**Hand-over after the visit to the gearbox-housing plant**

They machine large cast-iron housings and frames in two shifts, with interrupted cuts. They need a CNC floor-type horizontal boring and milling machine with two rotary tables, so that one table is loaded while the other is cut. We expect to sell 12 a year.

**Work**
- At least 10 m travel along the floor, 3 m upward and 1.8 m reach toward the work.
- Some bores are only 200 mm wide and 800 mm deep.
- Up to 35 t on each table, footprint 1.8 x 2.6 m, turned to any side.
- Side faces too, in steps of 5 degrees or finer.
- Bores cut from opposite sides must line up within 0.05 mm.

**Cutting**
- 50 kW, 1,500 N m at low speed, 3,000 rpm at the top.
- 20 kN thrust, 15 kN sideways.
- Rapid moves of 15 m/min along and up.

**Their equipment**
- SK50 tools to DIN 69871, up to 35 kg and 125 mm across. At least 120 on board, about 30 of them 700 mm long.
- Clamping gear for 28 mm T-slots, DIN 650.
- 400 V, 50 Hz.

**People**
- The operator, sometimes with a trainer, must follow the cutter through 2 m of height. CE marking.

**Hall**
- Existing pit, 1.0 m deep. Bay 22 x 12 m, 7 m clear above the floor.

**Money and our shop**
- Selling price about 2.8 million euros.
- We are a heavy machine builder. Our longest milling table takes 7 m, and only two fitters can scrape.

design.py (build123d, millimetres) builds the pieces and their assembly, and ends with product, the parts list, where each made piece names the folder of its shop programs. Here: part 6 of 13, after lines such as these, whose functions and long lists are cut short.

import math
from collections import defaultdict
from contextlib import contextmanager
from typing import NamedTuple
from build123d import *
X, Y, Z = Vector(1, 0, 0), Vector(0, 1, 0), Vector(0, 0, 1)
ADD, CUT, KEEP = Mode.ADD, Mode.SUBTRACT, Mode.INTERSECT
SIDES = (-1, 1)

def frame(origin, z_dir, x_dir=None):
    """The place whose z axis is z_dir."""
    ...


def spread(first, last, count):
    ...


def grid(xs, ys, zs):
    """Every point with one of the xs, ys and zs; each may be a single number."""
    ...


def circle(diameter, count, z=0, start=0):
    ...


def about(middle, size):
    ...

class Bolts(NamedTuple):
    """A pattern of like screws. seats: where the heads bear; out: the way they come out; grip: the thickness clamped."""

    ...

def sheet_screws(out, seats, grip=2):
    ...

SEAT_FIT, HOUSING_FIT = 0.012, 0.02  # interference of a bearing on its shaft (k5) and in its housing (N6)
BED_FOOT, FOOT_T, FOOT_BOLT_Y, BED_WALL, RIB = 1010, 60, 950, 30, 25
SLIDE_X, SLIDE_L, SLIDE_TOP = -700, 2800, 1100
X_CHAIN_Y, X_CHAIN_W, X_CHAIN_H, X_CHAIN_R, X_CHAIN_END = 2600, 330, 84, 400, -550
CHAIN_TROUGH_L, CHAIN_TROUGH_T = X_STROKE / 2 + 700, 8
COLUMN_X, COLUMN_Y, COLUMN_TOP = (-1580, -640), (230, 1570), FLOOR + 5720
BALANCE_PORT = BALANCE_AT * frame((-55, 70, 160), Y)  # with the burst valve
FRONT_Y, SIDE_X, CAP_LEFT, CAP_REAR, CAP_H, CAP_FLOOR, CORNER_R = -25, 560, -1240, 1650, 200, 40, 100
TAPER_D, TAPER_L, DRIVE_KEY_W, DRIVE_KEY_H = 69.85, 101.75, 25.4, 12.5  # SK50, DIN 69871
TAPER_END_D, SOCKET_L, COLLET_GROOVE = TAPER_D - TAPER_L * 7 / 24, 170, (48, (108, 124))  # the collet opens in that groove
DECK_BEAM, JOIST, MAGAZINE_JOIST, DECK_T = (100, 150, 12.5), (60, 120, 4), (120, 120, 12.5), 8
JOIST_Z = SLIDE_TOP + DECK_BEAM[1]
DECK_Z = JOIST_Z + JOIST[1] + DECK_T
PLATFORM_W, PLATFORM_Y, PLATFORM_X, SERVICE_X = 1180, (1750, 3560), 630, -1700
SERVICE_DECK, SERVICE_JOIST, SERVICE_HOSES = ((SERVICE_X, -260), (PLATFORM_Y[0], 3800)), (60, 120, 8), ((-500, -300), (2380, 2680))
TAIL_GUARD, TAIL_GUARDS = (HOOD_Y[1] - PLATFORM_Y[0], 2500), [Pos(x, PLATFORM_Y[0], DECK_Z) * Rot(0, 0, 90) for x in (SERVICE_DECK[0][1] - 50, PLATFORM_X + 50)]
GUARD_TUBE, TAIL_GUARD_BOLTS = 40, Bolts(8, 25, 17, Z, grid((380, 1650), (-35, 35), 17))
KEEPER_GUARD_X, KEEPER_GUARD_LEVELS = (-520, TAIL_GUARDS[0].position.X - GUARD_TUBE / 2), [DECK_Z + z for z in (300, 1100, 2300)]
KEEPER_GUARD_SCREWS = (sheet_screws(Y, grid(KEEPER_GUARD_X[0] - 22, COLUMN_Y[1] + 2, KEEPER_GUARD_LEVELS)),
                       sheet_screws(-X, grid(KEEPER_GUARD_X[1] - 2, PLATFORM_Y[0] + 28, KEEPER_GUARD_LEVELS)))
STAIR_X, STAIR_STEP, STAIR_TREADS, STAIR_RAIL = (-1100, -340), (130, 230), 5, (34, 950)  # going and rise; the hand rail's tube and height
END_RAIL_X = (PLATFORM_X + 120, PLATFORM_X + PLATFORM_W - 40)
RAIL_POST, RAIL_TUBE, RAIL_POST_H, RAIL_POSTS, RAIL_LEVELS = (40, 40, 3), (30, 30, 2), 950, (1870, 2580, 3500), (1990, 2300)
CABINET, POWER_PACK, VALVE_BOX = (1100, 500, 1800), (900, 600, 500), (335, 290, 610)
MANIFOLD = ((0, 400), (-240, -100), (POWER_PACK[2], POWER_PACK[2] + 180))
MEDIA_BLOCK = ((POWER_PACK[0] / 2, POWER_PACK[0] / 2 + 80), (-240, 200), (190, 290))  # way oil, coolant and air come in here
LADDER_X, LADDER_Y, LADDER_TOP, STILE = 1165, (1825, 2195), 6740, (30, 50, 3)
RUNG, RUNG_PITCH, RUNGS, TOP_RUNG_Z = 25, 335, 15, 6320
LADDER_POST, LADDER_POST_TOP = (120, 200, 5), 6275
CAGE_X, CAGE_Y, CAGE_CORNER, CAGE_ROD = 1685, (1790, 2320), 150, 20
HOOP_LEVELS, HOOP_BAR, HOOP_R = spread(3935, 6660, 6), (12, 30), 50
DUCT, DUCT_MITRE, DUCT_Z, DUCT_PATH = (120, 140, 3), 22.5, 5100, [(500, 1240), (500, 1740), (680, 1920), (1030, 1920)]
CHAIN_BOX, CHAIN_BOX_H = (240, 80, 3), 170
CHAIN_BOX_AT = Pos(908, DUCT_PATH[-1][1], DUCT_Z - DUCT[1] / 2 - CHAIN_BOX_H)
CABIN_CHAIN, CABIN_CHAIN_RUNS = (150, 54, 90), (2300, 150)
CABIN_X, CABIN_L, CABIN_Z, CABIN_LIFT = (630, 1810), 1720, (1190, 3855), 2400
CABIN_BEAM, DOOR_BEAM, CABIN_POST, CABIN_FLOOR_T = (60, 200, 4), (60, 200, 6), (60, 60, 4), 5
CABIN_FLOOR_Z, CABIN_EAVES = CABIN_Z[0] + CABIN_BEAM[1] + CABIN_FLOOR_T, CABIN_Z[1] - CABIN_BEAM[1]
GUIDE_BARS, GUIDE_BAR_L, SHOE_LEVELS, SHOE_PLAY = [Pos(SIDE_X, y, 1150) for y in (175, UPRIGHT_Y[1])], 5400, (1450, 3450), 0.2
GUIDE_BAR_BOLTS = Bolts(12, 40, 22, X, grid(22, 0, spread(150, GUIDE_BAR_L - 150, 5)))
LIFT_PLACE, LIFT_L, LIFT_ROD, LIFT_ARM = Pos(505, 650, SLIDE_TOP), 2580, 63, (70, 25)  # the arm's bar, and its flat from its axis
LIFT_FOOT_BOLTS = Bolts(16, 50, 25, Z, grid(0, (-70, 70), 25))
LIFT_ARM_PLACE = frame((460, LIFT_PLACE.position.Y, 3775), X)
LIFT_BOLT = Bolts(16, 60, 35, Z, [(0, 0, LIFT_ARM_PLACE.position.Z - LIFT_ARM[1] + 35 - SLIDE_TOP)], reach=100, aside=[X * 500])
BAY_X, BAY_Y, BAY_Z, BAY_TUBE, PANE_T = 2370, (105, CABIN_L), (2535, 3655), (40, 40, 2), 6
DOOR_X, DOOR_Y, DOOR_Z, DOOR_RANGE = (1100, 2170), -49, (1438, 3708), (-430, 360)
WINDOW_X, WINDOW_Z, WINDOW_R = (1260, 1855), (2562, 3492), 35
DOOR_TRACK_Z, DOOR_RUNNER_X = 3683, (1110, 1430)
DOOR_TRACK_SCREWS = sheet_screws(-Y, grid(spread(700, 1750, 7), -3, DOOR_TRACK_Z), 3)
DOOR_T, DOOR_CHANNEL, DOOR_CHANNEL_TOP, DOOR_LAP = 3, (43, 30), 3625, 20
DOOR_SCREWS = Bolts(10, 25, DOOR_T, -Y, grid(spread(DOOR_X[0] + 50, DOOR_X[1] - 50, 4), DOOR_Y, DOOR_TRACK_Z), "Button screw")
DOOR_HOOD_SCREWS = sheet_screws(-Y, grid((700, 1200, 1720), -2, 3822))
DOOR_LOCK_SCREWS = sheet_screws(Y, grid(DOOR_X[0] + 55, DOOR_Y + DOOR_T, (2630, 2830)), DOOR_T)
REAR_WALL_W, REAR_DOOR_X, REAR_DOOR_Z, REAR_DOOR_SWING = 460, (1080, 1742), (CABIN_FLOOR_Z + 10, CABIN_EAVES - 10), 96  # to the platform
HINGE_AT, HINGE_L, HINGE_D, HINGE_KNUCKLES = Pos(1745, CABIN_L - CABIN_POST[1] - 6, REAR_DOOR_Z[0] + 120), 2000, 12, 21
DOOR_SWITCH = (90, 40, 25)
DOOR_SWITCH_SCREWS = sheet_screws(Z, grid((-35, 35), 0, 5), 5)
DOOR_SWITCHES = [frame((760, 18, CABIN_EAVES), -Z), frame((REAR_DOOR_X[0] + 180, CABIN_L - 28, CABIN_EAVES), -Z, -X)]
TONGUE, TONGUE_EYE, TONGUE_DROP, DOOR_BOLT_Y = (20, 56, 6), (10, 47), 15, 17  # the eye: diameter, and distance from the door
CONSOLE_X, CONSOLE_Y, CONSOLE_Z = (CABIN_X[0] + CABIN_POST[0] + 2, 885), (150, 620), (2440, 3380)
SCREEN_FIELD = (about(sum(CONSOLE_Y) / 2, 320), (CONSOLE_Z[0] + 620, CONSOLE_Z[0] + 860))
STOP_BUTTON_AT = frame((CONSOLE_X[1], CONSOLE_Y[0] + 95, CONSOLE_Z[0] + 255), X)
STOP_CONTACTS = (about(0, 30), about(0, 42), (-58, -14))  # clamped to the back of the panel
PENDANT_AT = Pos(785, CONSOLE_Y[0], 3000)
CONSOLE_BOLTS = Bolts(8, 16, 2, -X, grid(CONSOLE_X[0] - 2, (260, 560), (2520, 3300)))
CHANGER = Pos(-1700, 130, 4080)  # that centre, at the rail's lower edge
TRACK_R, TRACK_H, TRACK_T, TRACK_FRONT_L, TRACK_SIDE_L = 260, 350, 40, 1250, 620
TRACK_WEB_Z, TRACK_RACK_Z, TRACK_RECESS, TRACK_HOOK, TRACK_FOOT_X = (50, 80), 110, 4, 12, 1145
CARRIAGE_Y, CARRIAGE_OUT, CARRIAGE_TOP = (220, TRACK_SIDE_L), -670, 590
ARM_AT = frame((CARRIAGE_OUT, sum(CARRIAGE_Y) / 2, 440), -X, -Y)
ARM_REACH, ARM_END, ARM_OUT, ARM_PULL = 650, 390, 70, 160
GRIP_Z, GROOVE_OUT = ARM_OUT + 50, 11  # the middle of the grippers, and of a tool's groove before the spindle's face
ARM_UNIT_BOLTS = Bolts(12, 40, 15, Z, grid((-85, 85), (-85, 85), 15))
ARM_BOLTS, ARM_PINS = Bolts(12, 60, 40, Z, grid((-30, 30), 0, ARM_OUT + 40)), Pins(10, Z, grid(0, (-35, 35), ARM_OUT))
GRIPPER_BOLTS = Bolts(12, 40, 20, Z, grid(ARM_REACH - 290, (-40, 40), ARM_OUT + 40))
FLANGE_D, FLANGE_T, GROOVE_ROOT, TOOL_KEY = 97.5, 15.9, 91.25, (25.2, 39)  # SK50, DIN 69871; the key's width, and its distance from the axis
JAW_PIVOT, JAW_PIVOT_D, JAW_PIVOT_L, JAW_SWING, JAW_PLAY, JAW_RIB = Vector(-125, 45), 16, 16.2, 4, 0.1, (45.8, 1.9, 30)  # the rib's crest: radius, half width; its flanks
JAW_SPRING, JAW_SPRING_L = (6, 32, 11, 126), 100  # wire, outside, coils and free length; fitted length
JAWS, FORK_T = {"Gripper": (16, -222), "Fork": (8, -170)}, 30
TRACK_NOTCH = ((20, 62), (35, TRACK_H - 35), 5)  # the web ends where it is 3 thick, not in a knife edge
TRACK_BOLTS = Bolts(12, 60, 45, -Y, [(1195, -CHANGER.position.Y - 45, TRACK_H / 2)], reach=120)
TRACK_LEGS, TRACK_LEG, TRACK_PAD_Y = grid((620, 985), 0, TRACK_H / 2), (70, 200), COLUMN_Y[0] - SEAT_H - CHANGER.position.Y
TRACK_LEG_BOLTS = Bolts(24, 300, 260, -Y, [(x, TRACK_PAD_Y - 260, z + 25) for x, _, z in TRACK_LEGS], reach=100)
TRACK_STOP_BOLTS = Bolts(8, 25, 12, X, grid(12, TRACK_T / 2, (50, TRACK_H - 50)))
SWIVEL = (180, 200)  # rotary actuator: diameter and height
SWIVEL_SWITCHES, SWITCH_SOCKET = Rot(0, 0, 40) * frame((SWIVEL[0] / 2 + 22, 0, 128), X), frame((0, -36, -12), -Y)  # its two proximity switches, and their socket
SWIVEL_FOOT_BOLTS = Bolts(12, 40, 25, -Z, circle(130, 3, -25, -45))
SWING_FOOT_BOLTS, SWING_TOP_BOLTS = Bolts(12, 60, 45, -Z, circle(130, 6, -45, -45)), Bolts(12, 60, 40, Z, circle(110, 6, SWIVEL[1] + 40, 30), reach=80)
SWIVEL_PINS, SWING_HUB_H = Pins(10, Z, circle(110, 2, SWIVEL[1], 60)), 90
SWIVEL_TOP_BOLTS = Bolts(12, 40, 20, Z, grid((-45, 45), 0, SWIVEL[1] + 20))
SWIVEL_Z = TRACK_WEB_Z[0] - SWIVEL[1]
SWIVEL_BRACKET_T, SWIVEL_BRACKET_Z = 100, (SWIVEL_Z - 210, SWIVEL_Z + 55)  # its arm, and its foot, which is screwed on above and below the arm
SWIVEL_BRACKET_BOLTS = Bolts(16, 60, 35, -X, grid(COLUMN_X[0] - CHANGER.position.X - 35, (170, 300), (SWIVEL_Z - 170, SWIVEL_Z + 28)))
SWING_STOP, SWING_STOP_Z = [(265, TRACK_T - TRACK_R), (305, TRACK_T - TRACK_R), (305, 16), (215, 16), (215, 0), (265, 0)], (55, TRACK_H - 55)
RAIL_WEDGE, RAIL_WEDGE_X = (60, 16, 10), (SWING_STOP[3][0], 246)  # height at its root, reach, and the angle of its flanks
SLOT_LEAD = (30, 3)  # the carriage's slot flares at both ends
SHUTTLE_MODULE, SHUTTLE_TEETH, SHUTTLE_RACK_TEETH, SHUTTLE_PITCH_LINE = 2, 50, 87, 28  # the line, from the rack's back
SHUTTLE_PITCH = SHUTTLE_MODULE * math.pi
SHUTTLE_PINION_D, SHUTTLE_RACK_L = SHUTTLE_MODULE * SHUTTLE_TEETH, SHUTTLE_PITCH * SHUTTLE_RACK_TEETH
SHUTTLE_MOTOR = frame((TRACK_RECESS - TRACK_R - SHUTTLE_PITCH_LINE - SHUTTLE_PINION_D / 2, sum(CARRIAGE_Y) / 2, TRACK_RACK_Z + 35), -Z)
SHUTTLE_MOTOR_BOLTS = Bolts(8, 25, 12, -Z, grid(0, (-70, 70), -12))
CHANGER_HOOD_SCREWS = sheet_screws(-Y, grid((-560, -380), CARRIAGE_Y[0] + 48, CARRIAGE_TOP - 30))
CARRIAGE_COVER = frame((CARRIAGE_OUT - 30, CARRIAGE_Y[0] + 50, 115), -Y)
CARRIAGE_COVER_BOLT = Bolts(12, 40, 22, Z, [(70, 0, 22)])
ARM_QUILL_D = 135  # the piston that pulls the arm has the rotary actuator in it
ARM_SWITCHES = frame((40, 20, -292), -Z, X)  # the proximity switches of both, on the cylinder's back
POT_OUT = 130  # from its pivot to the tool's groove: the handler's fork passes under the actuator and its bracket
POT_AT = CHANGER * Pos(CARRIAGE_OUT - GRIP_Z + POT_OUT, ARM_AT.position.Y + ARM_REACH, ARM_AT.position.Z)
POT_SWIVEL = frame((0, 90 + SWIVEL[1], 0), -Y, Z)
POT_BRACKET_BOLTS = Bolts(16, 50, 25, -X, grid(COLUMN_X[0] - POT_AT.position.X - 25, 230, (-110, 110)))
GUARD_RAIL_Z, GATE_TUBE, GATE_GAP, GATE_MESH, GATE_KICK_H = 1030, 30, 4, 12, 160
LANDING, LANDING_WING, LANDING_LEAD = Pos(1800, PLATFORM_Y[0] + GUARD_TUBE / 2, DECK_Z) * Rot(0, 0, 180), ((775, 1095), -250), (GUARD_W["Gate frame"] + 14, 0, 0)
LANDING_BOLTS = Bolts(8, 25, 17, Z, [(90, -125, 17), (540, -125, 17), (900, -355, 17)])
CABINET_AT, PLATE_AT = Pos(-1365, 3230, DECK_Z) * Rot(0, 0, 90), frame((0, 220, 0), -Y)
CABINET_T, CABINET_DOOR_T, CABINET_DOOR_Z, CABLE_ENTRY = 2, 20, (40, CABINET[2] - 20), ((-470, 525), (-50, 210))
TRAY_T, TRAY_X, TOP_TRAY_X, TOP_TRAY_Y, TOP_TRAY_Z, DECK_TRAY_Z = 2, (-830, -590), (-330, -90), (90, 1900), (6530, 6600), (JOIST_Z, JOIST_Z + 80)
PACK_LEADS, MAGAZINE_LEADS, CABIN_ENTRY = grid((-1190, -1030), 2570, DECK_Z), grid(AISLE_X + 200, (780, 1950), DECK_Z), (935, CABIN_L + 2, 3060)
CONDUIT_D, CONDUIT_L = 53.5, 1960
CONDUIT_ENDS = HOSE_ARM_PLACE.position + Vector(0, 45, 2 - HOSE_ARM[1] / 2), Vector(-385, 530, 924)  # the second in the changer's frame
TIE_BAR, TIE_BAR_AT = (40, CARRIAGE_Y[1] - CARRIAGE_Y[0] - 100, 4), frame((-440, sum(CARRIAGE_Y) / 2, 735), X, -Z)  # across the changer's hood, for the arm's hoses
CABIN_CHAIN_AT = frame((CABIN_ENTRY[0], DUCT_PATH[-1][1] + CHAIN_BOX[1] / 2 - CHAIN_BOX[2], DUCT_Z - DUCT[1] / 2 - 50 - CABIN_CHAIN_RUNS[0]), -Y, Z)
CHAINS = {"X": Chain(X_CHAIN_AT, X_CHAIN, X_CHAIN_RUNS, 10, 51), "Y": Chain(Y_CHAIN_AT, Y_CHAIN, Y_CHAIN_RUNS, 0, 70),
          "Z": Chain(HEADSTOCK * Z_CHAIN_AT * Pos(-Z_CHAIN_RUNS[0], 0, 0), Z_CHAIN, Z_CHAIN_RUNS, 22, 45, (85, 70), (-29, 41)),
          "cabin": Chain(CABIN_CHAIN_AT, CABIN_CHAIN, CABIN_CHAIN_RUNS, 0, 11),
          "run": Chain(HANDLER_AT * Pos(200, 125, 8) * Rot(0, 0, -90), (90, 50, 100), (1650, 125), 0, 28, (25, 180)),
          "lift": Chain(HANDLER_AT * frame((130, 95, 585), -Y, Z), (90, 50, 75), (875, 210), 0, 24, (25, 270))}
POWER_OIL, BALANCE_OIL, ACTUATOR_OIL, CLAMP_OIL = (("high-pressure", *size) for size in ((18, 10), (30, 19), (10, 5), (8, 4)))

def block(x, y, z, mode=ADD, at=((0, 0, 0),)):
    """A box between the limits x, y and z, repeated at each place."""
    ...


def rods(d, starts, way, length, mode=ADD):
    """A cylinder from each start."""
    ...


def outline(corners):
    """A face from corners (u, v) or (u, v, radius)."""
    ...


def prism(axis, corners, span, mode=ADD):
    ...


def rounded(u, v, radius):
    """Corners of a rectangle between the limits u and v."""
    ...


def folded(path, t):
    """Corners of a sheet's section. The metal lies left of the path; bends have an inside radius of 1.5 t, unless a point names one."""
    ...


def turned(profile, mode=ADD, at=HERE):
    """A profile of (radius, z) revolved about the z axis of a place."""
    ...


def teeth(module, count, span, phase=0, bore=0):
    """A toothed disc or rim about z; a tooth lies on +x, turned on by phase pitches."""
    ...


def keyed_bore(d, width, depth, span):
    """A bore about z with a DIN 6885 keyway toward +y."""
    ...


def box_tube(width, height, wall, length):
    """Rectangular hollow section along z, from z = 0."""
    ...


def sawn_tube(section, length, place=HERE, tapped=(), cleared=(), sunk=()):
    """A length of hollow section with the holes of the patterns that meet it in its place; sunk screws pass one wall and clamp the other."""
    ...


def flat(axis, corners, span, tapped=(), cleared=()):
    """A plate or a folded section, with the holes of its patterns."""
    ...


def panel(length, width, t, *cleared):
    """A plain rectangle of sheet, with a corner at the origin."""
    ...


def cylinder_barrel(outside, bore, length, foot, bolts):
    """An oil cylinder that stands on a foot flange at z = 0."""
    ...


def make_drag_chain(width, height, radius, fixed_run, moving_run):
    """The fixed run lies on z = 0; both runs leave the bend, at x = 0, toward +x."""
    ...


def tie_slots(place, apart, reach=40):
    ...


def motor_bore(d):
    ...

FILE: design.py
def make_chain_driver():
    return sawn_tube(JOIST, JOIST_Z - CHAIN_TROUGH_T - 2 * X_CHAIN_R - X_CHAIN_H - 1 - TRAY_T)


def make_platform_deck():
    tapped = [TAIL_GUARD_BOLTS.at(TAIL_GUARDS[1]), LANDING_BOLTS.at(LANDING)]
    with BuildPart() as deck:
        add(flat("z", rounded((PLATFORM_X, PLATFORM_X + PLATFORM_W), PLATFORM_Y, 0), (DECK_Z - DECK_T, DECK_Z), tapped))
        rods(22, [(LANDING * Pos(LANDING_LEAD)).position], -Z, DECK_T, CUT)
    return deck.part


def make_tail_guard():
    """A frame of square tube with two mullions, filled with sheet."""
    (long, high), tube, bolts = TAIL_GUARD, GUARD_TUBE, TAIL_GUARD_BOLTS
    field = (long - tube) / 3
    with BuildPart() as guard:
        block((0, long), about(0, tube), (0, high))
        for side in SIDES:
            block((tube, field), (side, side * tube), (tube, high - tube), CUT, grid([k * field for k in range(3)], 0, 0))
        block((-40, 40), (-15, 15), (-bolts.grip, 0), at=bolts.seats)
        bolts.clear()
        KEEPER_GUARD_SCREWS[1].at(TAIL_GUARDS[0].inverse()).tap()
    return guard.part


def make_keeper_guard():
    (left, right), near, far = KEEPER_GUARD_X, COLUMN_Y[1], PLATFORM_Y[0] + 10
    with BuildPart() as guard:
        prism("z", folded([(left - 35, near), (left, near), (left, far), (right, far), (right, far + 30)], 2), (DECK_Z + GATE_GAP, DECK_Z + TAIL_GUARD[1]))
        block((left - 35, left - 12), (near, near + 2), about(BALANCE_PORT.position.Z, 80), CUT)  # passes the counterbalance's hose
        for screws in KEEPER_GUARD_SCREWS:
            screws.clear()
    return guard.part


def make_stair():
    """Hangs by its head beam on the ends of the service deck's joists, and ends a step above the pit's floor."""
    (left, right), (going, rise), (tube, rail), start = STAIR_X, STAIR_STEP, STAIR_RAIL, SERVICE_DECK[1][1]
    edge, slope = start + SERVICE_JOIST[0], Vector(0, going, -rise) * STAIR_TREADS
    nose, low = edge + slope.Y, DECK_Z + slope.Z
    with BuildPart() as stair:
        block((SERVICE_X, right), (start, edge), (JOIST_Z, DECK_Z))
        block(STAIR_X, (-170, 0), (-30, 0), at=[(0, edge + k * going, DECK_Z - k * rise) for k in range(1, STAIR_TREADS + 1)])
        for x, inward in ((left, 1), (right, -1)):
            prism("x", [(start, DECK_Z), (edge + 50, DECK_Z), (nose + 50, low), (nose + 50, low - 40), (nose - 180, low - 40), (start, JOIST_Z - rise / 2)], (x, x + 10 * inward))
            head = Vector(x + inward * (tube / 2 + 3), edge + 10, DECK_Z)
            rods(tube - 4, [head - Z * 40, head + slope - Z * 40], Z, rail + 40)
            rods(tube, [head + Z * rail - slope * 0.05], slope.normalized(), 1.1 * slope.length)
    return stair.part


def foot_bolts(size):
    """Hold down a bought enclosure of that size by its two lugs."""
    return Bolts(8, 25, 15, Z, grid(0, about(0, size[1] + 40), 15))


def service_places():
    return [Pos(SERVICE_X + PLATFORM_W / 2, 2120, DECK_Z), CABINET_AT]


def make_service_deck():
    tapped = [foot_bolts(size).at(place) for size, place in zip((POWER_PACK, CABINET), service_places())]
    sheet = (DECK_Z - DECK_T, DECK_Z)
    with BuildPart() as deck:
        add(flat("z", rounded(*SERVICE_DECK, 0), sheet, [*tapped, TAIL_GUARD_BOLTS.at(TAIL_GUARDS[0])]))
        extrude(CABINET_AT * outline(rounded(*CABLE_ENTRY, 20)), DECK_T, dir=-Z, mode=CUT)
        prism("z", rounded(*SERVICE_HOSES, 30), sheet, CUT)
        rods(60, PACK_LEADS, -Z, DECK_T, CUT)
    return deck.part


def enclosure(size):
    prism("z", rounded(about(0, size[0]), about(0, size[1]), 8), (0, size[2]))
    block((-40, 40), about(0, size[1] + 80), (0, foot_bolts(size).grip))
    foot_bolts(size).clear()


def make_power_pack():
    high = POWER_PACK[2]
    with BuildPart() as pack:
        enclosure(POWER_PACK)
        rods(230, grid((-290, -20), 110, high), Z, 420)  # pump motors
        rods(310, [(280, 130, high)], Z, 2100)  # accumulator of the counterbalance
        rods(110, grid((-300, -140), -170, high), Z, 220)  # filters
        block(*MANIFOLD)
        block(*MEDIA_BLOCK)
        with Locations((sum(MEDIA_BLOCK[0]) / 2, 0, MEDIA_BLOCK[2][1])):
            rods(56, grid(0, (-190, -110), 60), -Z, 290)  # air filter and regulator, and the coolant's strainer
            block((-22, 22), (-22, 22), (0, 80), at=grid(0, (-30, 40), 0))  # dump valve of the air, and coolant valve
    return pack.part


def make_valve_box():
    wide, deep, high = VALVE_BOX
    with BuildPart() as box:
        enclosure(VALVE_BOX)
        block(about(0, wide - 30), (-deep / 2 - 4, -deep / 2), (60, high - 15))
    return box.part


def make_platform_gusset():
    near = PLATFORM_Y[0]
    return flat("x", [(near, SLIDE_TOP), (near + 670, SLIDE_TOP), (near + 790, SLIDE_TOP + 190), (near + 790, DECK_Z), (near, DECK_Z)], (0, 6))


def make_rail_post():
    return sawn_tube(RAIL_POST, RAIL_POST_H)


def make_hand_rail():
    return sawn_tube(RAIL_TUBE, PLATFORM_Y[1] - PLATFORM_Y[0])


def make_end_rail():
    return sawn_tube(RAIL_TUBE, END_RAIL_X[1] - END_RAIL_X[0])


def make_toe_board():
    return panel(PLATFORM_Y[1] - PLATFORM_Y[0], 160, 3)


def make_ladder_post():
    return sawn_tube(LADDER_POST, LADDER_POST_TOP - DECK_Z)


def make_stile():
    return sawn_tube(STILE, LADDER_TOP - DECK_Z)


def make_rung():
    return flat("z", rounded(about(0, RUNG), about(0, RUNG), 0), (0, LADDER_Y[1] - LADDER_Y[0] - STILE[1]))


def cage_corners():
    return [(LADDER_X, LADDER_Y[1] + STILE[1] / 2), (LADDER_X, CAGE_Y[1]), (CAGE_X - CAGE_CORNER, CAGE_Y[1]), (CAGE_X, CAGE_Y[1] - CAGE_CORNER), (CAGE_X, CAGE_Y[0])]


def make_cage_hoop():
    with BuildPart() as hoop:
        with BuildLine() as path:
            FilletPolyline(*cage_corners(), radius=HOOP_R)
        with BuildSketch(Plane((*cage_corners()[0], 0), X, Y)):
            Rectangle(*HOOP_BAR)
        sweep(path=path.line)
    return hoop.part


def make_cage_bar():
    with BuildPart() as bar:
        block(about(0, CAGE_ROD), about(0, CAGE_ROD), (HOOP_LEVELS[0] - 15, HOOP_LEVELS[-1] + 15))
    return bar.part


def make_cage_roof():
    edge = LADDER_X + STILE[0] / 2
    return flat("z", [(edge, CAGE_Y[0]), (edge, CAGE_Y[1]), *cage_corners()[2:]], (0, 3))


def duct_places():
    points = [Vector(*point, DUCT_Z) for point in DUCT_PATH]
    return [(frame(a, (b - a).normalized(), Z.cross(b - a)), (b - a).length) for a, b in zip(points, points[1:])]


def cable_duct(k):
    """Length k of the duct, mitred where it turns by 45 degrees."""
    length, lean = duct_places()[k][1], 100 * math.tan(math.radians(DUCT_MITRE))
    start, end = lean * (k > 0), lean * (k < 2)
    with BuildPart() as duct:
        with Locations((0, 0, -50)):
            add(sawn_tube(DUCT, length + 100))
        prism("y", [(-100, start), (100, -start), (100, length + end), (-100, length - end)], (-100, 100), KEEP)
    return duct.part


def make_cable_duct_a():
    with BuildPart() as duct:
        add(cable_duct(0))
        rods(40, [(0, DUCT[1] / 2, 30)], -Y, DUCT[2], CUT)
    return duct.part


def make_cable_duct_b():
    return cable_duct(1)


def make_cable_duct_c():
    with BuildPart() as duct:
        add(cable_duct(2))
        rods(40, [(17, -DUCT[1] / 2, CABIN_ENTRY[0] - DUCT_PATH[2][0])], Y, DUCT[2], CUT)
    return duct.part


def cabin_chain_screws():
    return sheet_screws(Y, grid(about(CABIN_ENTRY[0], 90), DUCT_PATH[-1][1] + CHAIN_BOX[1] / 2, DUCT_Z - DUCT[1] / 2 - 80), CHAIN_BOX[2])


def make_chain_box():
    return sawn_tube(CHAIN_BOX, CHAIN_BOX_H, CHAIN_BOX_AT, cleared=[cabin_chain_screws()])


def make_cabin_chain():
    with BuildPart() as chain:
        add(make_drag_chain(*CABIN_CHAIN, *CABIN_CHAIN_RUNS))
        block((-60, 0), (-30, 30), (0, 16), at=grid(CABIN_CHAIN_RUNS[0], (-45, 45), 0))  # end brackets
        CHAINS["cabin"].comb(CABIN_CHAIN_RUNS[0])
        cabin_chain_screws().at(CABIN_CHAIN_AT.inverse()).tap()
    return chain.part


# ======== Operator's cabin ========
def guide_bar_section(play):
    half = [(0, 20 + 5 * play), (15 - play, 20 + 5 * play), (15 - play, 40 + play), (35 + play, 40 + play)]
    return half + [(x, -y) for x, y in half[::-1]]


def make_guide_bar():
    with BuildPart() as bar:
        prism("z", guide_bar_section(0), (0, GUIDE_BAR_L))
        GUIDE_BAR_BOLTS.clear(13)
    return bar.part


def make_guide_shoe():
    with BuildPart() as shoe:
        block((4, CABIN_X[0] - SIDE_X), (-58, 58), (0, 120))
        prism("z", guide_bar_section(SHOE_PLAY), (0, 120), CUT)
    return shoe.part


def make_lift_rod():
    with BuildPart() as rod:
        rods(LIFT_ROD, [(0, 0, 40)], Z, LIFT_BOLT.seats[0][2] - LIFT_BOLT.grip - 40)
        rods(LIFT_ROD + 7, [(0, 0, 40)], Z, 60)  # stop collar
        LIFT_BOLT.tap()
    return rod.part


def make_lift_cylinder():
    with BuildPart() as cylinder:
        add(cylinder_barrel(85, LIFT_ROD, LIFT_L, (100, 180), LIFT_FOOT_BOLTS))
        block((-50, -38), (-22, 22), (0, 110))  # check valve and rupture valve: a burst hose doesn't drop the cabin
        rods(LIFT_ROD + 7.1, [(0, 0, 40)], Z, CABIN_LIFT + 60, CUT)
    return cylinder.part


def lift_arm_flat():
    return 2 * (LIFT_PLACE.position.X - LIFT_ARM_PLACE.position.X)


def make_lift_arm():
    d, seat = LIFT_ARM
    with BuildPart() as arm:
        rods(d, [(0, 0, 0)], Z, CABIN_X[1] - LIFT_ARM_PLACE.position.X)
        block(about(0, d), (-d, -seat), (0, lift_arm_flat()), CUT)
        LIFT_BOLT.at(LIFT_ARM_PLACE.inverse() * LIFT_PLACE).clear(d)
    return arm.part


def side_beam_places(z):
    return [frame((x, CABIN_BEAM[0], z + CABIN_BEAM[1] / 2), Y) for x in (CABIN_X[0] + CABIN_BEAM[0] / 2, CABIN_X[1] - CABIN_BEAM[0] / 2)]


def make_lift_beam():
    with BuildPart() as beam:
        box_tube(*DOOR_BEAM, CABIN_L - 2 * CABIN_BEAM[0])
        with Locations(side_beam_places(CABIN_EAVES)[0].inverse() * LIFT_ARM_PLACE):
            rods(LIFT_ARM[0] + 0.2, [(0, 0, 0)], Z, CABIN_X[1], CUT)
    return beam.part


def end_beam_place(y, z):
    return frame((CABIN_X[0], y, z + CABIN_BEAM[1] / 2), X)


def make_cabin_side_beam():
    return sawn_tube(CABIN_BEAM, CABIN_L - 2 * CABIN_BEAM[0])


def make_door_beam():
    """Lies above and below each door, and has the holes for either; under the floor they face inward."""
    screws = [DOOR_TRACK_SCREWS, DOOR_HOOD_SCREWS, DOOR_SWITCH_SCREWS.at(DOOR_SWITCHES[0]), DOOR_SWITCH_SCREWS.at(Pos(0, CABIN_BEAM[0] - CABIN_L, 0) * DOOR_SWITCHES[1])]
    return sawn_tube(DOOR_BEAM, CABIN_X[1] - CABIN_X[0] - 3, end_beam_place(CABIN_BEAM[0] / 2, CABIN_EAVES), screws)


def make_beam_cap():
    return flat("z", rounded(about(0, CABIN_BEAM[0]), about(0, CABIN_BEAM[1]), 8), (0, 3))


def make_cabin_post():
    return sawn_tube(CABIN_POST, CABIN_EAVES - CABIN_FLOOR_Z)


def make_cabin_plate():
    """Floor and roof."""
    return panel(CABIN_X[1] - CABIN_X[0], CABIN_L, CABIN_FLOOR_T)


def make_cabin_left_wall():
    return panel(CABIN_L - 20, CABIN_EAVES - CABIN_FLOOR_Z, 2, CONSOLE_BOLTS.at(cabin_wall_place(CONSOLE_X[0] - 2).inverse()))


def cabin_wall_place(x):
    return frame((x, 10, CABIN_FLOOR_Z), X)


def make_cabin_right_wall():
    with BuildPart() as wall:
        add(panel(CABIN_L, CABIN_EAVES - CABIN_FLOOR_Z, 2))
        prism("z", rounded((BAY_Y[0] + BAY_TUBE[0], BAY_Y[1] - BAY_TUBE[0]), (BAY_Z[0] + BAY_TUBE[1] - CABIN_FLOOR_Z, BAY_Z[1] - BAY_TUBE[1] - CABIN_FLOOR_Z), 5), (0, 2), CUT)
    return wall.part


def rear_wall_place():
    return frame((CABIN_X[0] + 10, CABIN_L + 2, CABIN_FLOOR_Z), -Y)


def make_cabin_rear_wall():
    with BuildPart() as wall:
        add(panel(REAR_WALL_W, CABIN_EAVES - CABIN_FLOOR_Z, 2))
        u, v, _ = (rear_wall_place().inverse() * Pos(CABIN_ENTRY)).position
        prism("z", rounded(about(u, 40), about(v, 140), 15), (0, 2), CUT)
        CHAINS["cabin"].slots(rear_wall_place())
    return wall.part


def make_rear_door():
    """Opens inward; shut, its left flange meets the rear wall."""
    (left, right), inside = REAR_DOOR_X, CABIN_L - CABIN_POST[1]
    with BuildPart() as door:
        prism("z", folded([(left, CABIN_L), (left, inside), (right, inside), (right, inside + 25)], 2), REAR_DOOR_Z)
        prism("y", rounded((left + 45, left + 80), about(CABIN_FLOOR_Z + 1050, 130), 15), (inside, inside + 2), CUT)  # grip
    return door.part


def make_hinge_leaf(side):
    """A leaf of the continuous hinge; the one on the post, to +x, has the pin."""
    r, pitch = HINGE_D / 2 - 0.2, HINGE_L / HINGE_KNUCKLES
    own, other = (grid(0, 0, [k * pitch for k in range(first, HINGE_KNUCKLES, 2)]) for first in (side < 0, side > 0))
    with BuildPart() as leaf:
        block((0, side * 40), (HINGE_D / 2 - 3, HINGE_D / 2), (0, HINGE_L))
        block(about(0, HINGE_D + 2), about(0, HINGE_D + 2), (-0.1, pitch + 0.1), CUT, other)
        rods(2 * r, own, Z, pitch - 0.1)
        rods(6 if side > 0 else 6.1, [(0, 0, 0)], Z, HINGE_L - 0.1, ADD if side > 0 else CUT)
    return leaf.part


def make_door_switch():
    long, wide, high = DOOR_SWITCH
    with BuildPart() as switch:
        prism("z", rounded(about(0, long), about(0, wide), 4), (0, DOOR_SWITCH_SCREWS.grip))
        prism("z", rounded(about(0, 50), (-wide / 2, 27.5), 4), (0, high))
        slot, half = about(TONGUE_DROP, TONGUE[2] + 2), TONGUE[0] / 2 + 5
        block((-half, half), about(0, 2 * wide), slot, CUT)  # for a door that swings
        block((0, long), (DOOR_BOLT_Y - 11, wide), slot, CUT)  # and for one that slides
        rods(TONGUE_EYE[0] - 2, [(0, DOOR_BOLT_Y, slot[0] - 1)], Z, high, CUT)
        DOOR_SWITCH_SCREWS.clear()
    return switch.part


def make_door_tongue():
    (wide, long, thick), (eye, out) = TONGUE, TONGUE_EYE
    with BuildPart() as tongue:
        prism("z", [(-wide / 2, 0), (wide / 2, 0), (wide / 2, long, 8), (-wide / 2, long, 8)], about(0, thick))
        block(about(0, 4 * wide), (0, 8), about(0, thick))  # its foot gives the weld its length
        rods(eye, [(0, out, -thick)], Z, 2 * thick, CUT)
    return tongue.part


def tongue_place(switch, shut=0):
    """On a door that has that far to slide until it is shut."""
    return Pos((switch * Pos(0, DOOR_BOLT_Y, TONGUE_DROP)).position - Vector(shut, TONGUE_EYE[1]))


def make_bay_post():
    return sawn_tube(BAY_TUBE, BAY_Z[1] - BAY_Z[0])


def make_bay_long_rail():
    return sawn_tube(BAY_TUBE, BAY_Y[1] - BAY_Y[0] - 2 * BAY_TUBE[0])


def make_bay_short_rail():
    return sawn_tube(BAY_TUBE, BAY_X - CABIN_X[1] - BAY_TUBE[0])


def make_bay_strut():
    wall, under = CABIN_X[1], BAY_Z[0] - 2
    return flat("y", [(wall, under - 200), (wall + 440, under), (wall + 374, under), (wall, under - 170)], (-10, 10))


def make_bay_sheet():
    return panel(BAY_X - CABIN_X[1], BAY_Y[1] - BAY_Y[0], 2)


def make_bay_side_pane():
    return panel(BAY_Y[1] - BAY_Y[0] - 2 * BAY_TUBE[0], BAY_Z[1] - BAY_Z[0] - 2 * BAY_TUBE[1], PANE_T)


def make_bay_end_pane():
    return panel(BAY_X - CABIN_X[1] - BAY_TUBE[0], BAY_Z[1] - BAY_Z[0] - 2 * BAY_TUBE[1], PANE_T)


def window_outline(more):
    return rounded(*((a - more, b + more) for a, b in (WINDOW_X, WINDOW_Z)), WINDOW_R + more)


def make_cabin_door():
    (left, right), inside, lip = DOOR_X, DOOR_Y + DOOR_CHANNEL[0], DOOR_CHANNEL[1]
    with BuildPart() as door:
        prism("z", folded([(left + lip, inside), (left, inside), (left, DOOR_Y), (right, DOOR_Y), (right, inside), (right - lip, inside)], DOOR_T), DOOR_Z)
        block(DOOR_X, (DOOR_Y + 20, inside), (DOOR_CHANNEL_TOP, DOOR_Z[1]), CUT)  # passes the track and the switch
        prism("y", window_outline(0), (DOOR_Y, DOOR_Y + DOOR_T), CUT)
        DOOR_SCREWS.clear()
        DOOR_LOCK_SCREWS.clear()
    return door.part


def make_window_gasket():
    with BuildPart() as gasket:
        prism("y", window_outline(0), about(DOOR_Y + DOOR_T / 2, DOOR_T + 12))
        for span in ((DOOR_Y - 6, DOOR_Y), (DOOR_Y + DOOR_T, DOOR_Y + DOOR_T + 6)):
            prism("y", window_outline(10), span)
        prism("y", window_outline(-12), about(DOOR_Y + DOOR_T / 2, DOOR_T + 12), CUT)
        prism("y", window_outline(-5), about(DOOR_Y + DOOR_T / 2, PANE_T), CUT)
    return gasket.part


def make_door_pane():
    return flat("y", window_outline(-5), about(DOOR_Y + DOOR_T / 2, PANE_T))


def make_door_track():
    run = (DOOR_RUNNER_X[0] + DOOR_RANGE[0], DOOR_RUNNER_X[1] + DOOR_RANGE[1])
    with BuildPart() as track:
        block((CABIN_X[0] + 20, CABIN_X[1]), (-26, 0), about(DOOR_TRACK_Z, 43))
        block(run, (-23, -3), about(DOOR_TRACK_Z, 35), CUT)
        block((run[1], CABIN_X[1]), (-23, -7.9), about(DOOR_TRACK_Z, 30.2), CUT)
        block((run[0], CABIN_X[1]), (-26, -23), about(DOOR_TRACK_Z, 22), CUT)
        DOOR_TRACK_SCREWS.clear()
    return track.part


def make_door_runner():
    whole = (DOOR_RUNNER_X[0], DOOR_X[1] - 10)
    with BuildPart() as runner:
        block(DOOR_RUNNER_X, (-22.9, -8), about(DOOR_TRACK_Z, 34.8))
        block(DOOR_RUNNER_X, (-8, -3.1), (-4, 4), at=grid(0, 0, about(DOOR_TRACK_Z, 26.8)))
        block(whole, (-22.9, -8), about(DOOR_TRACK_Z, 30))
        block(whole, (DOOR_Y + DOOR_T, -22), about(DOOR_TRACK_Z, 20))
        rods(12, DOOR_TRACK_SCREWS.seats, -Y, -DOOR_Y, CUT)  # passes the track's screws
        DOOR_SCREWS.tap()
    return runner.part


def make_door_hood():
    return flat("x", folded([(-75, 3645), (-75, 3712), (0, 3785), (0, 3845)], 2), CABIN_X, cleared=[DOOR_HOOD_SCREWS])


def make_door_sill():
    return flat("x", folded([(0, CABIN_FLOOR_Z - 70), (0, CABIN_FLOOR_Z), (DOOR_Y - 3, CABIN_FLOOR_Z), (DOOR_Y - 3, DOOR_Z[0] + DOOR_LAP)], 4), CABIN_X)


def make_door_lock():
    with BuildPart() as lock:
        prism("y", rounded((DOOR_X[0] + 12, DOOR_X[0] + 98), (2595, 2860), 6), (DOOR_Y - 16, DOOR_Y))
        prism("y", rounded((DOOR_X[0] + 30, DOOR_X[0] + 80), (2720, 2810), 10), (DOOR_Y - 16, DOOR_Y - 3), CUT)
        rods(26, [(DOOR_X[0] + 55, DOOR_Y - 16, 2680)], -Y, 8)
        DOOR_LOCK_SCREWS.tap()
    return lock.part


def make_console():
    face, low, middle = CONSOLE_X[1], CONSOLE_Z[0], sum(CONSOLE_Y) / 2
    with BuildPart() as console:
        prism("x", rounded(CONSOLE_Y, CONSOLE_Z, 12), CONSOLE_X)
        for seam, mode in ((1.5, CUT), (0, ADD)):  # round the machine panel
            block((face - 3, face), (CONSOLE_Y[0] + 30 - seam, CONSOLE_Y[1] - 30 + seam), (low + 35 - seam, CONSOLE_Z[1] - 35 + seam), mode)
        block((face - 4, face), *SCREEN_FIELD, CUT)
        block((face - 4, face - 1), *((a + 1.5, b - 1.5) for a, b in SCREEN_FIELD))  # its display
        block((face, face + 3), (-17, 17), (-14, 14), at=grid(0, spread(middle - 160, middle + 160, 8), spread(low + 360, low + 540, 4)))
        rods(28, grid(face, spread(middle - 150, middle + 150, 5), (low + 90, low + 160)), X, 12)
        rods(45, grid(face, (middle, middle + 140), low + 255), X, 24)  # feed and speed overrides
        rods(22.3, [STOP_BUTTON_AT.position], -X, 14, CUT)
        block(*STOP_CONTACTS, CUT, [STOP_BUTTON_AT])
        with Locations(PENDANT_AT), Locations(*grid((-22, 22), 0, -95)):  # hooks for the pendant
            block((-8, 8), (-50, 0), (-5, 0))
            block((-8, 8), (-50, -46), (0, 15))
        CONSOLE_BOLTS.tap()
    return console.part


def make_stop_button():
    with BuildPart() as button:
        turned([(0, -14), (11, -14), (11, 0), (15, 0), (15, 20), (20, 20), (20, 32, 6), (0, 32)])
        block(*STOP_CONTACTS)
    return button.part


def make_pendant():
    with BuildPart() as pendant:
        prism("y", rounded(about(0, 85), about(0, 190), 15), (-45, 0))
        rods(60, [(0, -45, -45)], -Y, 20)
        rods(22, grid((-22, 22), -45, 35), -Y, 14)
        rods(30, [(0, -22, 95)], Z, 22)
    return pendant.part


# ======== Tool changer ========
def track_section(face, way):
    """Corners (across, z) of the changer's rail: two running edges and a web set back between them."""
    return [(face + way * u, z) for u, z in ((0, 0), (TRACK_T, 0), (TRACK_T, TRACK_H), (0, TRACK_H), (0, TRACK_H - 35), (TRACK_RECESS, TRACK_H - 45), (TRACK_RECESS, 45), (0, 35))]


def rail_wedge(play=0, deeper=0):
    """Corners (y, z) of the wedge on the swing's stop, or of its groove."""
    high, reach, angle = RAIL_WEDGE
    half = [(-y, high / 2 + play - y * math.tan(math.radians(angle))) for y in (0, reach + deeper)]
    return [(y, TRACK_H / 2 - z) for y, z in half] + [(y, TRACK_H / 2 + z) for y, z in half[::-1]]


def rail_groove():
    """Its corners (x, z) in the end of the swinging rail, and its span."""
    return rail_wedge(0.02, 2), (-RAIL_WEDGE_X[1] - 2, 5 - RAIL_WEDGE_X[0])


def shuttle_rack_places():
    """The racks on the side leg and on the front leg, each from its start along x; lined up, they meet in pitch."""
    face = TRACK_RECESS - TRACK_R
    return [Pos(face, SHUTTLE_RACK_L, TRACK_RACK_Z) * Rot(0, 0, -90), Pos(0, face, TRACK_RACK_Z), Pos(SHUTTLE_RACK_L, face, TRACK_RACK_Z)]


def shuttle_rack_bolts():
    return Bolts(8, 25, 12, -Y, grid((180, 460), -12, 0))


def track_stop_places():
    return [Pos(-TRACK_R + TRACK_T, TRACK_SIDE_L, 0) * Rot(0, 0, 90), Pos(TRACK_FRONT_L, -TRACK_R, 0)]


def track_legs(span, more=0, mode=ADD):
    block(about(0, TRACK_LEG[0] + more), span, about(0, TRACK_LEG[1] + more), mode, TRACK_LEGS)


def make_front_track():
    back = -CHANGER.position.Y
    with BuildPart() as track:
        prism("x", track_section(-TRACK_R, 1), (40, TRACK_FRONT_L))
        rods(2 * TRACK_R + 1, [(0, 0, 0)], Z, TRACK_H, CUT)
        prism("y", rounded(*TRACK_NOTCH), (-TRACK_R, 0), CUT)
        block((TRACK_FOOT_X, TRACK_FRONT_L), (TRACK_T - TRACK_R, back), (55, TRACK_H - 55))  # foot on the plate guide
        TRACK_BOLTS.clear(TRACK_R)
        prism("z", SWING_STOP, SWING_STOP_Z)
        prism("x", rail_wedge(), RAIL_WEDGE_X)
        track_legs((TRACK_T - TRACK_R, TRACK_PAD_Y))
        TRACK_LEG_BOLTS.clear(TRACK_R)
        TRACK_STOP_BOLTS.at(track_stop_places()[1]).tap()
        for place in shuttle_rack_places()[1:]:
            shuttle_rack_bolts().at(place).tap()
    return track.part

def make_swing_track():
    inner = TRACK_T - TRACK_R
    with BuildPart() as track:
        turned(track_section(TRACK_R, -1))
        rods(-2 * inner + 2, [(0, 0, TRACK_WEB_Z[0])], Z, 30)
        block((-TRACK_R, 0), (-TRACK_R, 0), (0, TRACK_H), KEEP)
        prism("y", track_section(-TRACK_R, 1), (0, TRACK_SIDE_L))
        prism("z", [(inner, 0), (0, 0), (0, 80), (inner + 40, TRACK_SIDE_L - 20), (inner, TRACK_SIDE_L - 20)], TRACK_WEB_Z)
        rods(SWIVEL[0], [(0, 0, TRACK_WEB_Z[0])], Z, SWING_HUB_H)
        rib = [(inner - 5, TRACK_WEB_Z[1]), (-72, TRACK_WEB_Z[1]), (-72, TRACK_WEB_Z[0] + SWING_HUB_H), (inner - 5, TRACK_H - 70)]
        prism("y", rib, (20, 20 + RIB))
        prism("x", rib, (-RIB, 0))
        block((inner, inner + 24), (-TRACK_R, 0), (-TRACK_HOOK - 1, TRACK_HOOK + 1), CUT, grid(0, 0, (0, TRACK_H)))  # the carriage's keepers run straight through the bend
        with Locations((0, 0, SWIVEL_Z)):
            SWING_TOP_BOLTS.clear(SWING_HUB_H)
            SWIVEL_PINS.ream()
        prism("y", *rail_groove(), CUT)
        TRACK_STOP_BOLTS.at(track_stop_places()[0]).tap()
        shuttle_rack_bolts().at(shuttle_rack_places()[0]).tap()
    return track.part


def make_track_stop():
    return flat("x", rounded((-15, TRACK_T + 15), (-10, TRACK_H + 10), 5), (0, 12), cleared=[TRACK_STOP_BOLTS])


def make_shuttle_rack():
    lean, pitch, gap = math.tan(math.radians(20)), SHUTTLE_PITCH, 0.1
    root, tip = pitch / 4 - 1.25 * SHUTTLE_MODULE * lean, pitch / 4 + SHUTTLE_MODULE * lean
    low, high, end = 1.25 * SHUTTLE_MODULE - SHUTTLE_PITCH_LINE, -SHUTTLE_MODULE - SHUTTLE_PITCH_LINE, SHUTTLE_RACK_L - gap
    tooth = [(root, low), (tip, high), (pitch - tip, high), (pitch - root, low)]
    with BuildPart() as rack:
        prism("z", [(gap, low), *((k * pitch + u, v) for k in range(SHUTTLE_RACK_TEETH) for u, v in tooth), (end, low), (end, 0), (40, 0), (gap, -1.5)], (-12, 12))  # its back is eased where the rail's bend swings past
        shuttle_rack_bolts().clear(18)
    return rack.part


def make_shuttle_pinion():
    with BuildPart() as pinion:
        teeth(SHUTTLE_MODULE, SHUTTLE_TEETH, (23, 47), SHUTTLE_MOTOR.position.Y / SHUTTLE_PITCH % 1)
        keyed_bore(22 - HOUSING_FIT, 6, 2.8, (23, 47))
    return pinion.part


def make_shuttle_motor_case():
    with BuildPart() as case:
        block((-55, 55), (-85, 85), (-12, 0))
        prism("z", rounded((-55, 55), (-55, 55), 15), (-205, 0))
        motor_bore(22)
        SHUTTLE_MOTOR_BOLTS.clear()
    return case.part


def make_swivel_bracket():
    face = COLUMN_X[0] - CHANGER.position.X
    with BuildPart() as bracket:
        prism("z", [(-100, -100, 60), (100, -100, 60), (100, 90), (face, 110), (face, 340), (face - 60, 340), (-100, 60, 60)], (SWIVEL_Z - SWIVEL_BRACKET_T, SWIVEL_Z))
        block((face - SWIVEL_BRACKET_BOLTS.grip, face), (125, 340), SWIVEL_BRACKET_Z)
        SWIVEL_BRACKET_BOLTS.clear()
        with Locations((0, 0, SWIVEL_Z)):
            SWING_FOOT_BOLTS.clear(SWIVEL_BRACKET_T)
    return bracket.part


def proximity_switches(socket):
    """The block on an actuator that holds an M12 switch for each end of its stroke, and their common socket."""
    with Locations(socket):
        block((-14, 14), (-36, 36), (-24, 0))
        rods(12, grid(0, (-24, 24), 0), Z, 14)
        rods(17, grid(0, (-24, 24), 0), Z, 4)


def swivel_rotor(play):
    high = SWIVEL[1]
    return [(0, 60 - play), (60 + play, 60 - play), (60 + play, 120 + play), (40 + play, 120 + play), (40 + play, high - 30), (75, high - 30), (75, high), (0, high)]


def make_swivel_case():
    with BuildPart() as case:
        rods(SWIVEL[0], [(0, 0, 0)], Z, SWIVEL[1] - 32)
        proximity_switches(SWIVEL_SWITCHES)
        turned(swivel_rotor(0.1), CUT)
        SWING_FOOT_BOLTS.tap()
    return case.part


def make_swivel_flange():
    with BuildPart() as flange:
        turned(swivel_rotor(0))
        SWING_TOP_BOLTS.tap()
        SWIVEL_TOP_BOLTS.tap()
        SWIVEL_PINS.stand()
    return flange.part


def make_changer_carriage():
    face, back, body = -TRACK_R - 0.1, TRACK_T - TRACK_R + 0.1, (CARRIAGE_Y[0] + 50, CARRIAGE_Y[1] - 50)
    with BuildPart() as carriage:
        block((face - 40, back + 22), CARRIAGE_Y, (-30, TRACK_H + 30))
        prism("y", [(CARRIAGE_OUT, -30), (face, -30), (face, CARRIAGE_TOP), (CARRIAGE_OUT, CARRIAGE_TOP)], body)
        block((face, back), CARRIAGE_Y, (-0.1, TRACK_H + 0.1), CUT)
        for end, inward in zip(CARRIAGE_Y, (1, -1)):
            flare = lambda low, high: [(end, low - SLOT_LEAD[1]), (end + inward * SLOT_LEAD[0], low), (end + inward * SLOT_LEAD[0], high), (end, high + SLOT_LEAD[1])]
            prism("x", flare(-0.1, TRACK_H + 0.1), (face, back), CUT)
            prism("z", [(x, y) for y, x in flare(face, back)], (-0.1, TRACK_H + 0.1), CUT)
        block((back, back + 22), CARRIAGE_Y, (TRACK_HOOK, TRACK_H - TRACK_HOOK), CUT)
        prism("z", rounded((CARRIAGE_OUT + 25, face - 12), (body[0] + 15, body[1] - 15), 15), (TRACK_RACK_Z + 35, CARRIAGE_TOP), CUT)
        prism("z", rounded((CARRIAGE_OUT + 25, face - 12), (body[0] + 15, body[1] - 15), 15), (-30, TRACK_RACK_Z + 17), CUT)
        block((face - 30, face), CARRIAGE_Y, about(TRACK_RACK_Z, 30), CUT)  # passes the rack
        rods(SHUTTLE_PINION_D + 10, [SHUTTLE_MOTOR.position], -Z, 20, CUT)
        rods(180, [ARM_AT.position], X, 25, CUT)
        for bolts in (SHUTTLE_MOTOR_BOLTS.at(SHUTTLE_MOTOR), ARM_UNIT_BOLTS.at(ARM_AT), CHANGER_HOOD_SCREWS, CARRIAGE_COVER_BOLT.at(CARRIAGE_COVER)):
            bolts.tap()
    return carriage.part


def changer_hood_path():
    return [(-170, TRACK_H + 40), (-170, 850, 60), (-300, 925, 60), (-420, 925, 10), (CARRIAGE_OUT + 40, 740, 10), (CARRIAGE_OUT + 40, CARRIAGE_TOP + 1)]


def make_changer_hood():
    with BuildPart() as hood:
        prism("y", folded(changer_hood_path(), 2), (CARRIAGE_Y[0] + 50, CARRIAGE_Y[1] - 50))
        rods(CONDUIT_D, [CONDUIT_ENDS[1] - Z], Z, 2, CUT)
    return hood.part


def make_changer_hood_end():
    corners = [(x, z, *(r + 2 for r in radius)) for x, z, *radius in changer_hood_path()[:-1]] + [(CARRIAGE_OUT + 40, TRACK_H + 40)]
    return flat("y", corners, (CARRIAGE_Y[0] + 48, CARRIAGE_Y[0] + 50), cleared=[CHANGER_HOOD_SCREWS])


def make_tie_bar():
    with BuildPart() as bar:
        Box(*TIE_BAR)
        tie_slots(Pos(0, 0, -TIE_BAR[2]), 2 * ACTUATOR_OIL[1])
    return bar.part


def make_arm_cylinder():
    r = ARM_QUILL_D / 2 + 0.05
    with BuildPart() as case:
        prism("z", rounded((-110, 110), (-110, 110), 15), (0, 15))
        rods(180, [(0, 0, 40)], -Z, 310)
        proximity_switches(ARM_SWITCHES)
        turned([(0, 40), (r, 40), (r, -30), (r + 10, -30), (r + 10, -70 - ARM_PULL), (0, -70 - ARM_PULL)], CUT)
        block((r - 5, r + 5), (-8, 8), (-30, 40))  # key
        ARM_UNIT_BOLTS.clear()
    return case.part


def make_arm_piston():
    r = ARM_QUILL_D / 2
    with BuildPart() as piston:
        turned([(0, 42), (r, 42), (r, -30 - ARM_PULL), (r + 10, -30 - ARM_PULL), (r + 10, -70 - ARM_PULL), (0, -70 - ARM_PULL)])
        block((r - 5.5, r), (-8.05, 8.05), (-30 - ARM_PULL, 42), CUT)
        turned(arm_rotor(0.1), CUT)
    return piston.part


def arm_rotor(play):
    return [(0, ARM_OUT), (50, ARM_OUT), (50, 43), (30 + play, 43), (30 + play, -40 + play), (42 + play, -40 + play), (42 + play, -120 - play), (0, -120 - play)]


def make_arm_swivel_flange():
    with BuildPart() as flange:
        turned(arm_rotor(0))
        ARM_BOLTS.tap()
        ARM_PINS.stand()
    return flange.part


def changer_arm_outline():
    return [(-ARM_END, -75, 10), (0, -100, 200), (ARM_END, -75, 10), (ARM_END, 75, 10), (0, 100, 200), (-ARM_END, 75, 10)]


def gripper_seat(side):
    return rounded((side * (ARM_END - 70), side * (ARM_END + 5)), (ARM_OUT + 20, ARM_OUT + 45), 0)


def make_changer_arm():
    with BuildPart() as arm:
        prism("z", changer_arm_outline(), (ARM_OUT, ARM_OUT + 40))
        for side in SIDES:
            prism("y", gripper_seat(side), (-100, 100), CUT)
        ARM_BOLTS.clear()
        ARM_PINS.ream(ARM_BOLTS.grip)
        with PolarLocations(0, 2):
            GRIPPER_BOLTS.tap(20)
    return arm.part


def jaw_pivots(z):
    return grid(JAW_PIVOT.X, about(0, 2 * JAW_PIVOT.Y), z)


def make_gripper():
    """Carries a pair of jaws, and the key that keeps a tool's angle. A taper that sticks with 3 kN bends it to 70 N/mm2."""
    seat, top, (wide, near), across = GRIP_Z - JAWS["Gripper"][0] / 2 - JAW_PLAY, GRIP_Z + 9, TOOL_KEY, about(0, 144)
    with BuildPart() as gripper:
        block((ARM_REACH - 330, ARM_REACH - 250), across, (ARM_OUT + 20, seat))
        block((ARM_REACH - 258, ARM_REACH - 90), across, (ARM_OUT + 10, seat))
        block((ARM_REACH - 190, ARM_REACH - near), about(0, wide), (seat, top))
        block((ARM_REACH - 66, ARM_REACH), about(0, wide), (ARM_OUT, GRIP_Z + 2.5), CUT)  # passes the spindle's drive key
        block(about(ARM_REACH + JAWS["Gripper"][1], JAW_SPRING[1] + 4), across, about(GRIP_Z, JAW_SPRING[1] + 2), CUT)  # and this the spring
        with Locations((ARM_REACH, 0, 0)):
            rods(12, jaw_pivots(seat), -Z, 40, CUT)
        GRIPPER_BOLTS.clear(GRIPPER_BOLTS.d)
    return gripper.part


def jaw_outline(kind):
    """Its tail has a tongue for the spring, and its tip a lead-in."""
    x, y, stop = JAWS[kind][1], JAW_SPRING_L / 2, TOOL_KEY[0] / 2
    return [(x - 18, y), (x - 5, y), (x - 5, y - 12), (x + 5, y - 12), (x + 5, y), (x + 22, y, 5), (-145, 22), (-105, 22, 5), (-95, stop), (-75, stop), (-66, 24, 5), (-30, 24),
            (0, 31), (60, 54), (56, 63), (0, 70), (x - 18, 72)]


def make_jaw(kind):
    half, (r, crest, flank) = JAWS[kind][0] / 2, JAW_RIB
    rim = r + (half - crest) / math.tan(math.radians(flank))
    with BuildPart() as jaw:
        prism("z", jaw_outline(kind), (-half, half))
        turned([(0, -half), (rim, -half), (r, -crest), (r, crest), (rim, half), (0, half)], CUT)
        rods(JAW_PIVOT_D, [JAW_PIVOT - Z * half], Z, 2 * half, CUT)
    return jaw.part


def make_jaw_pivot():
    """A shoulder screw, from its shoulder's seat."""
    r, neck = JAW_PIVOT_D / 2 - 0.02, JAW_PIVOT_L
    with BuildPart() as screw:
        turned([(0, -18), (6, -18), (6, 0), (r, 0), (r, neck), (12, neck), (12, neck + 11, 1), (0, neck + 11)])
        prism("z", circle(9.2, 6), (neck + 4, neck + 11), CUT)
    return screw.part


def make_jaw_spring():
    wire, outside, *_ = JAW_SPRING
    with BuildPart() as spring:
        turned(rounded((outside / 2 - wire, outside / 2), (0, JAW_SPRING_L), 0))
    return spring.part


def make_carriage_cover():
    with BuildPart() as cover:
        turned([(0, 0), (115, 0), (115, 40, 8), (0, 40)])
        CARRIAGE_COVER_BOLT.clear(18)
    return cover.part


def make_pot_bracket():
    face, back = COLUMN_X[0] - POT_AT.position.X, POT_SWIVEL.position.Y
    with BuildPart() as bracket:
        prism("y", [(-100, -100, 60), (100, -100), (face, -150), (face, 150), (100, 100), (-100, 100, 60)], (back, back + 25))
        block((face - 25, face), (back - 110, back), (-150, 150))
        prism("z", [(120, back), (face, back - 110), (face, back)], (-12, 12))
        POT_BRACKET_BOLTS.clear()
        SWIVEL_FOOT_BOLTS.at(POT_SWIVEL).clear()
    return bracket.part


def pot_socket():
    """From its mouth: an SK50 taper, DIN 69871, and room for the pull stud."""
    return [(TAPER_D / 2 + 0.2, 0), (TAPER_END_D / 2 + 0.2, TAPER_L), (15, TAPER_L), (15, 2 * POT_OUT)]
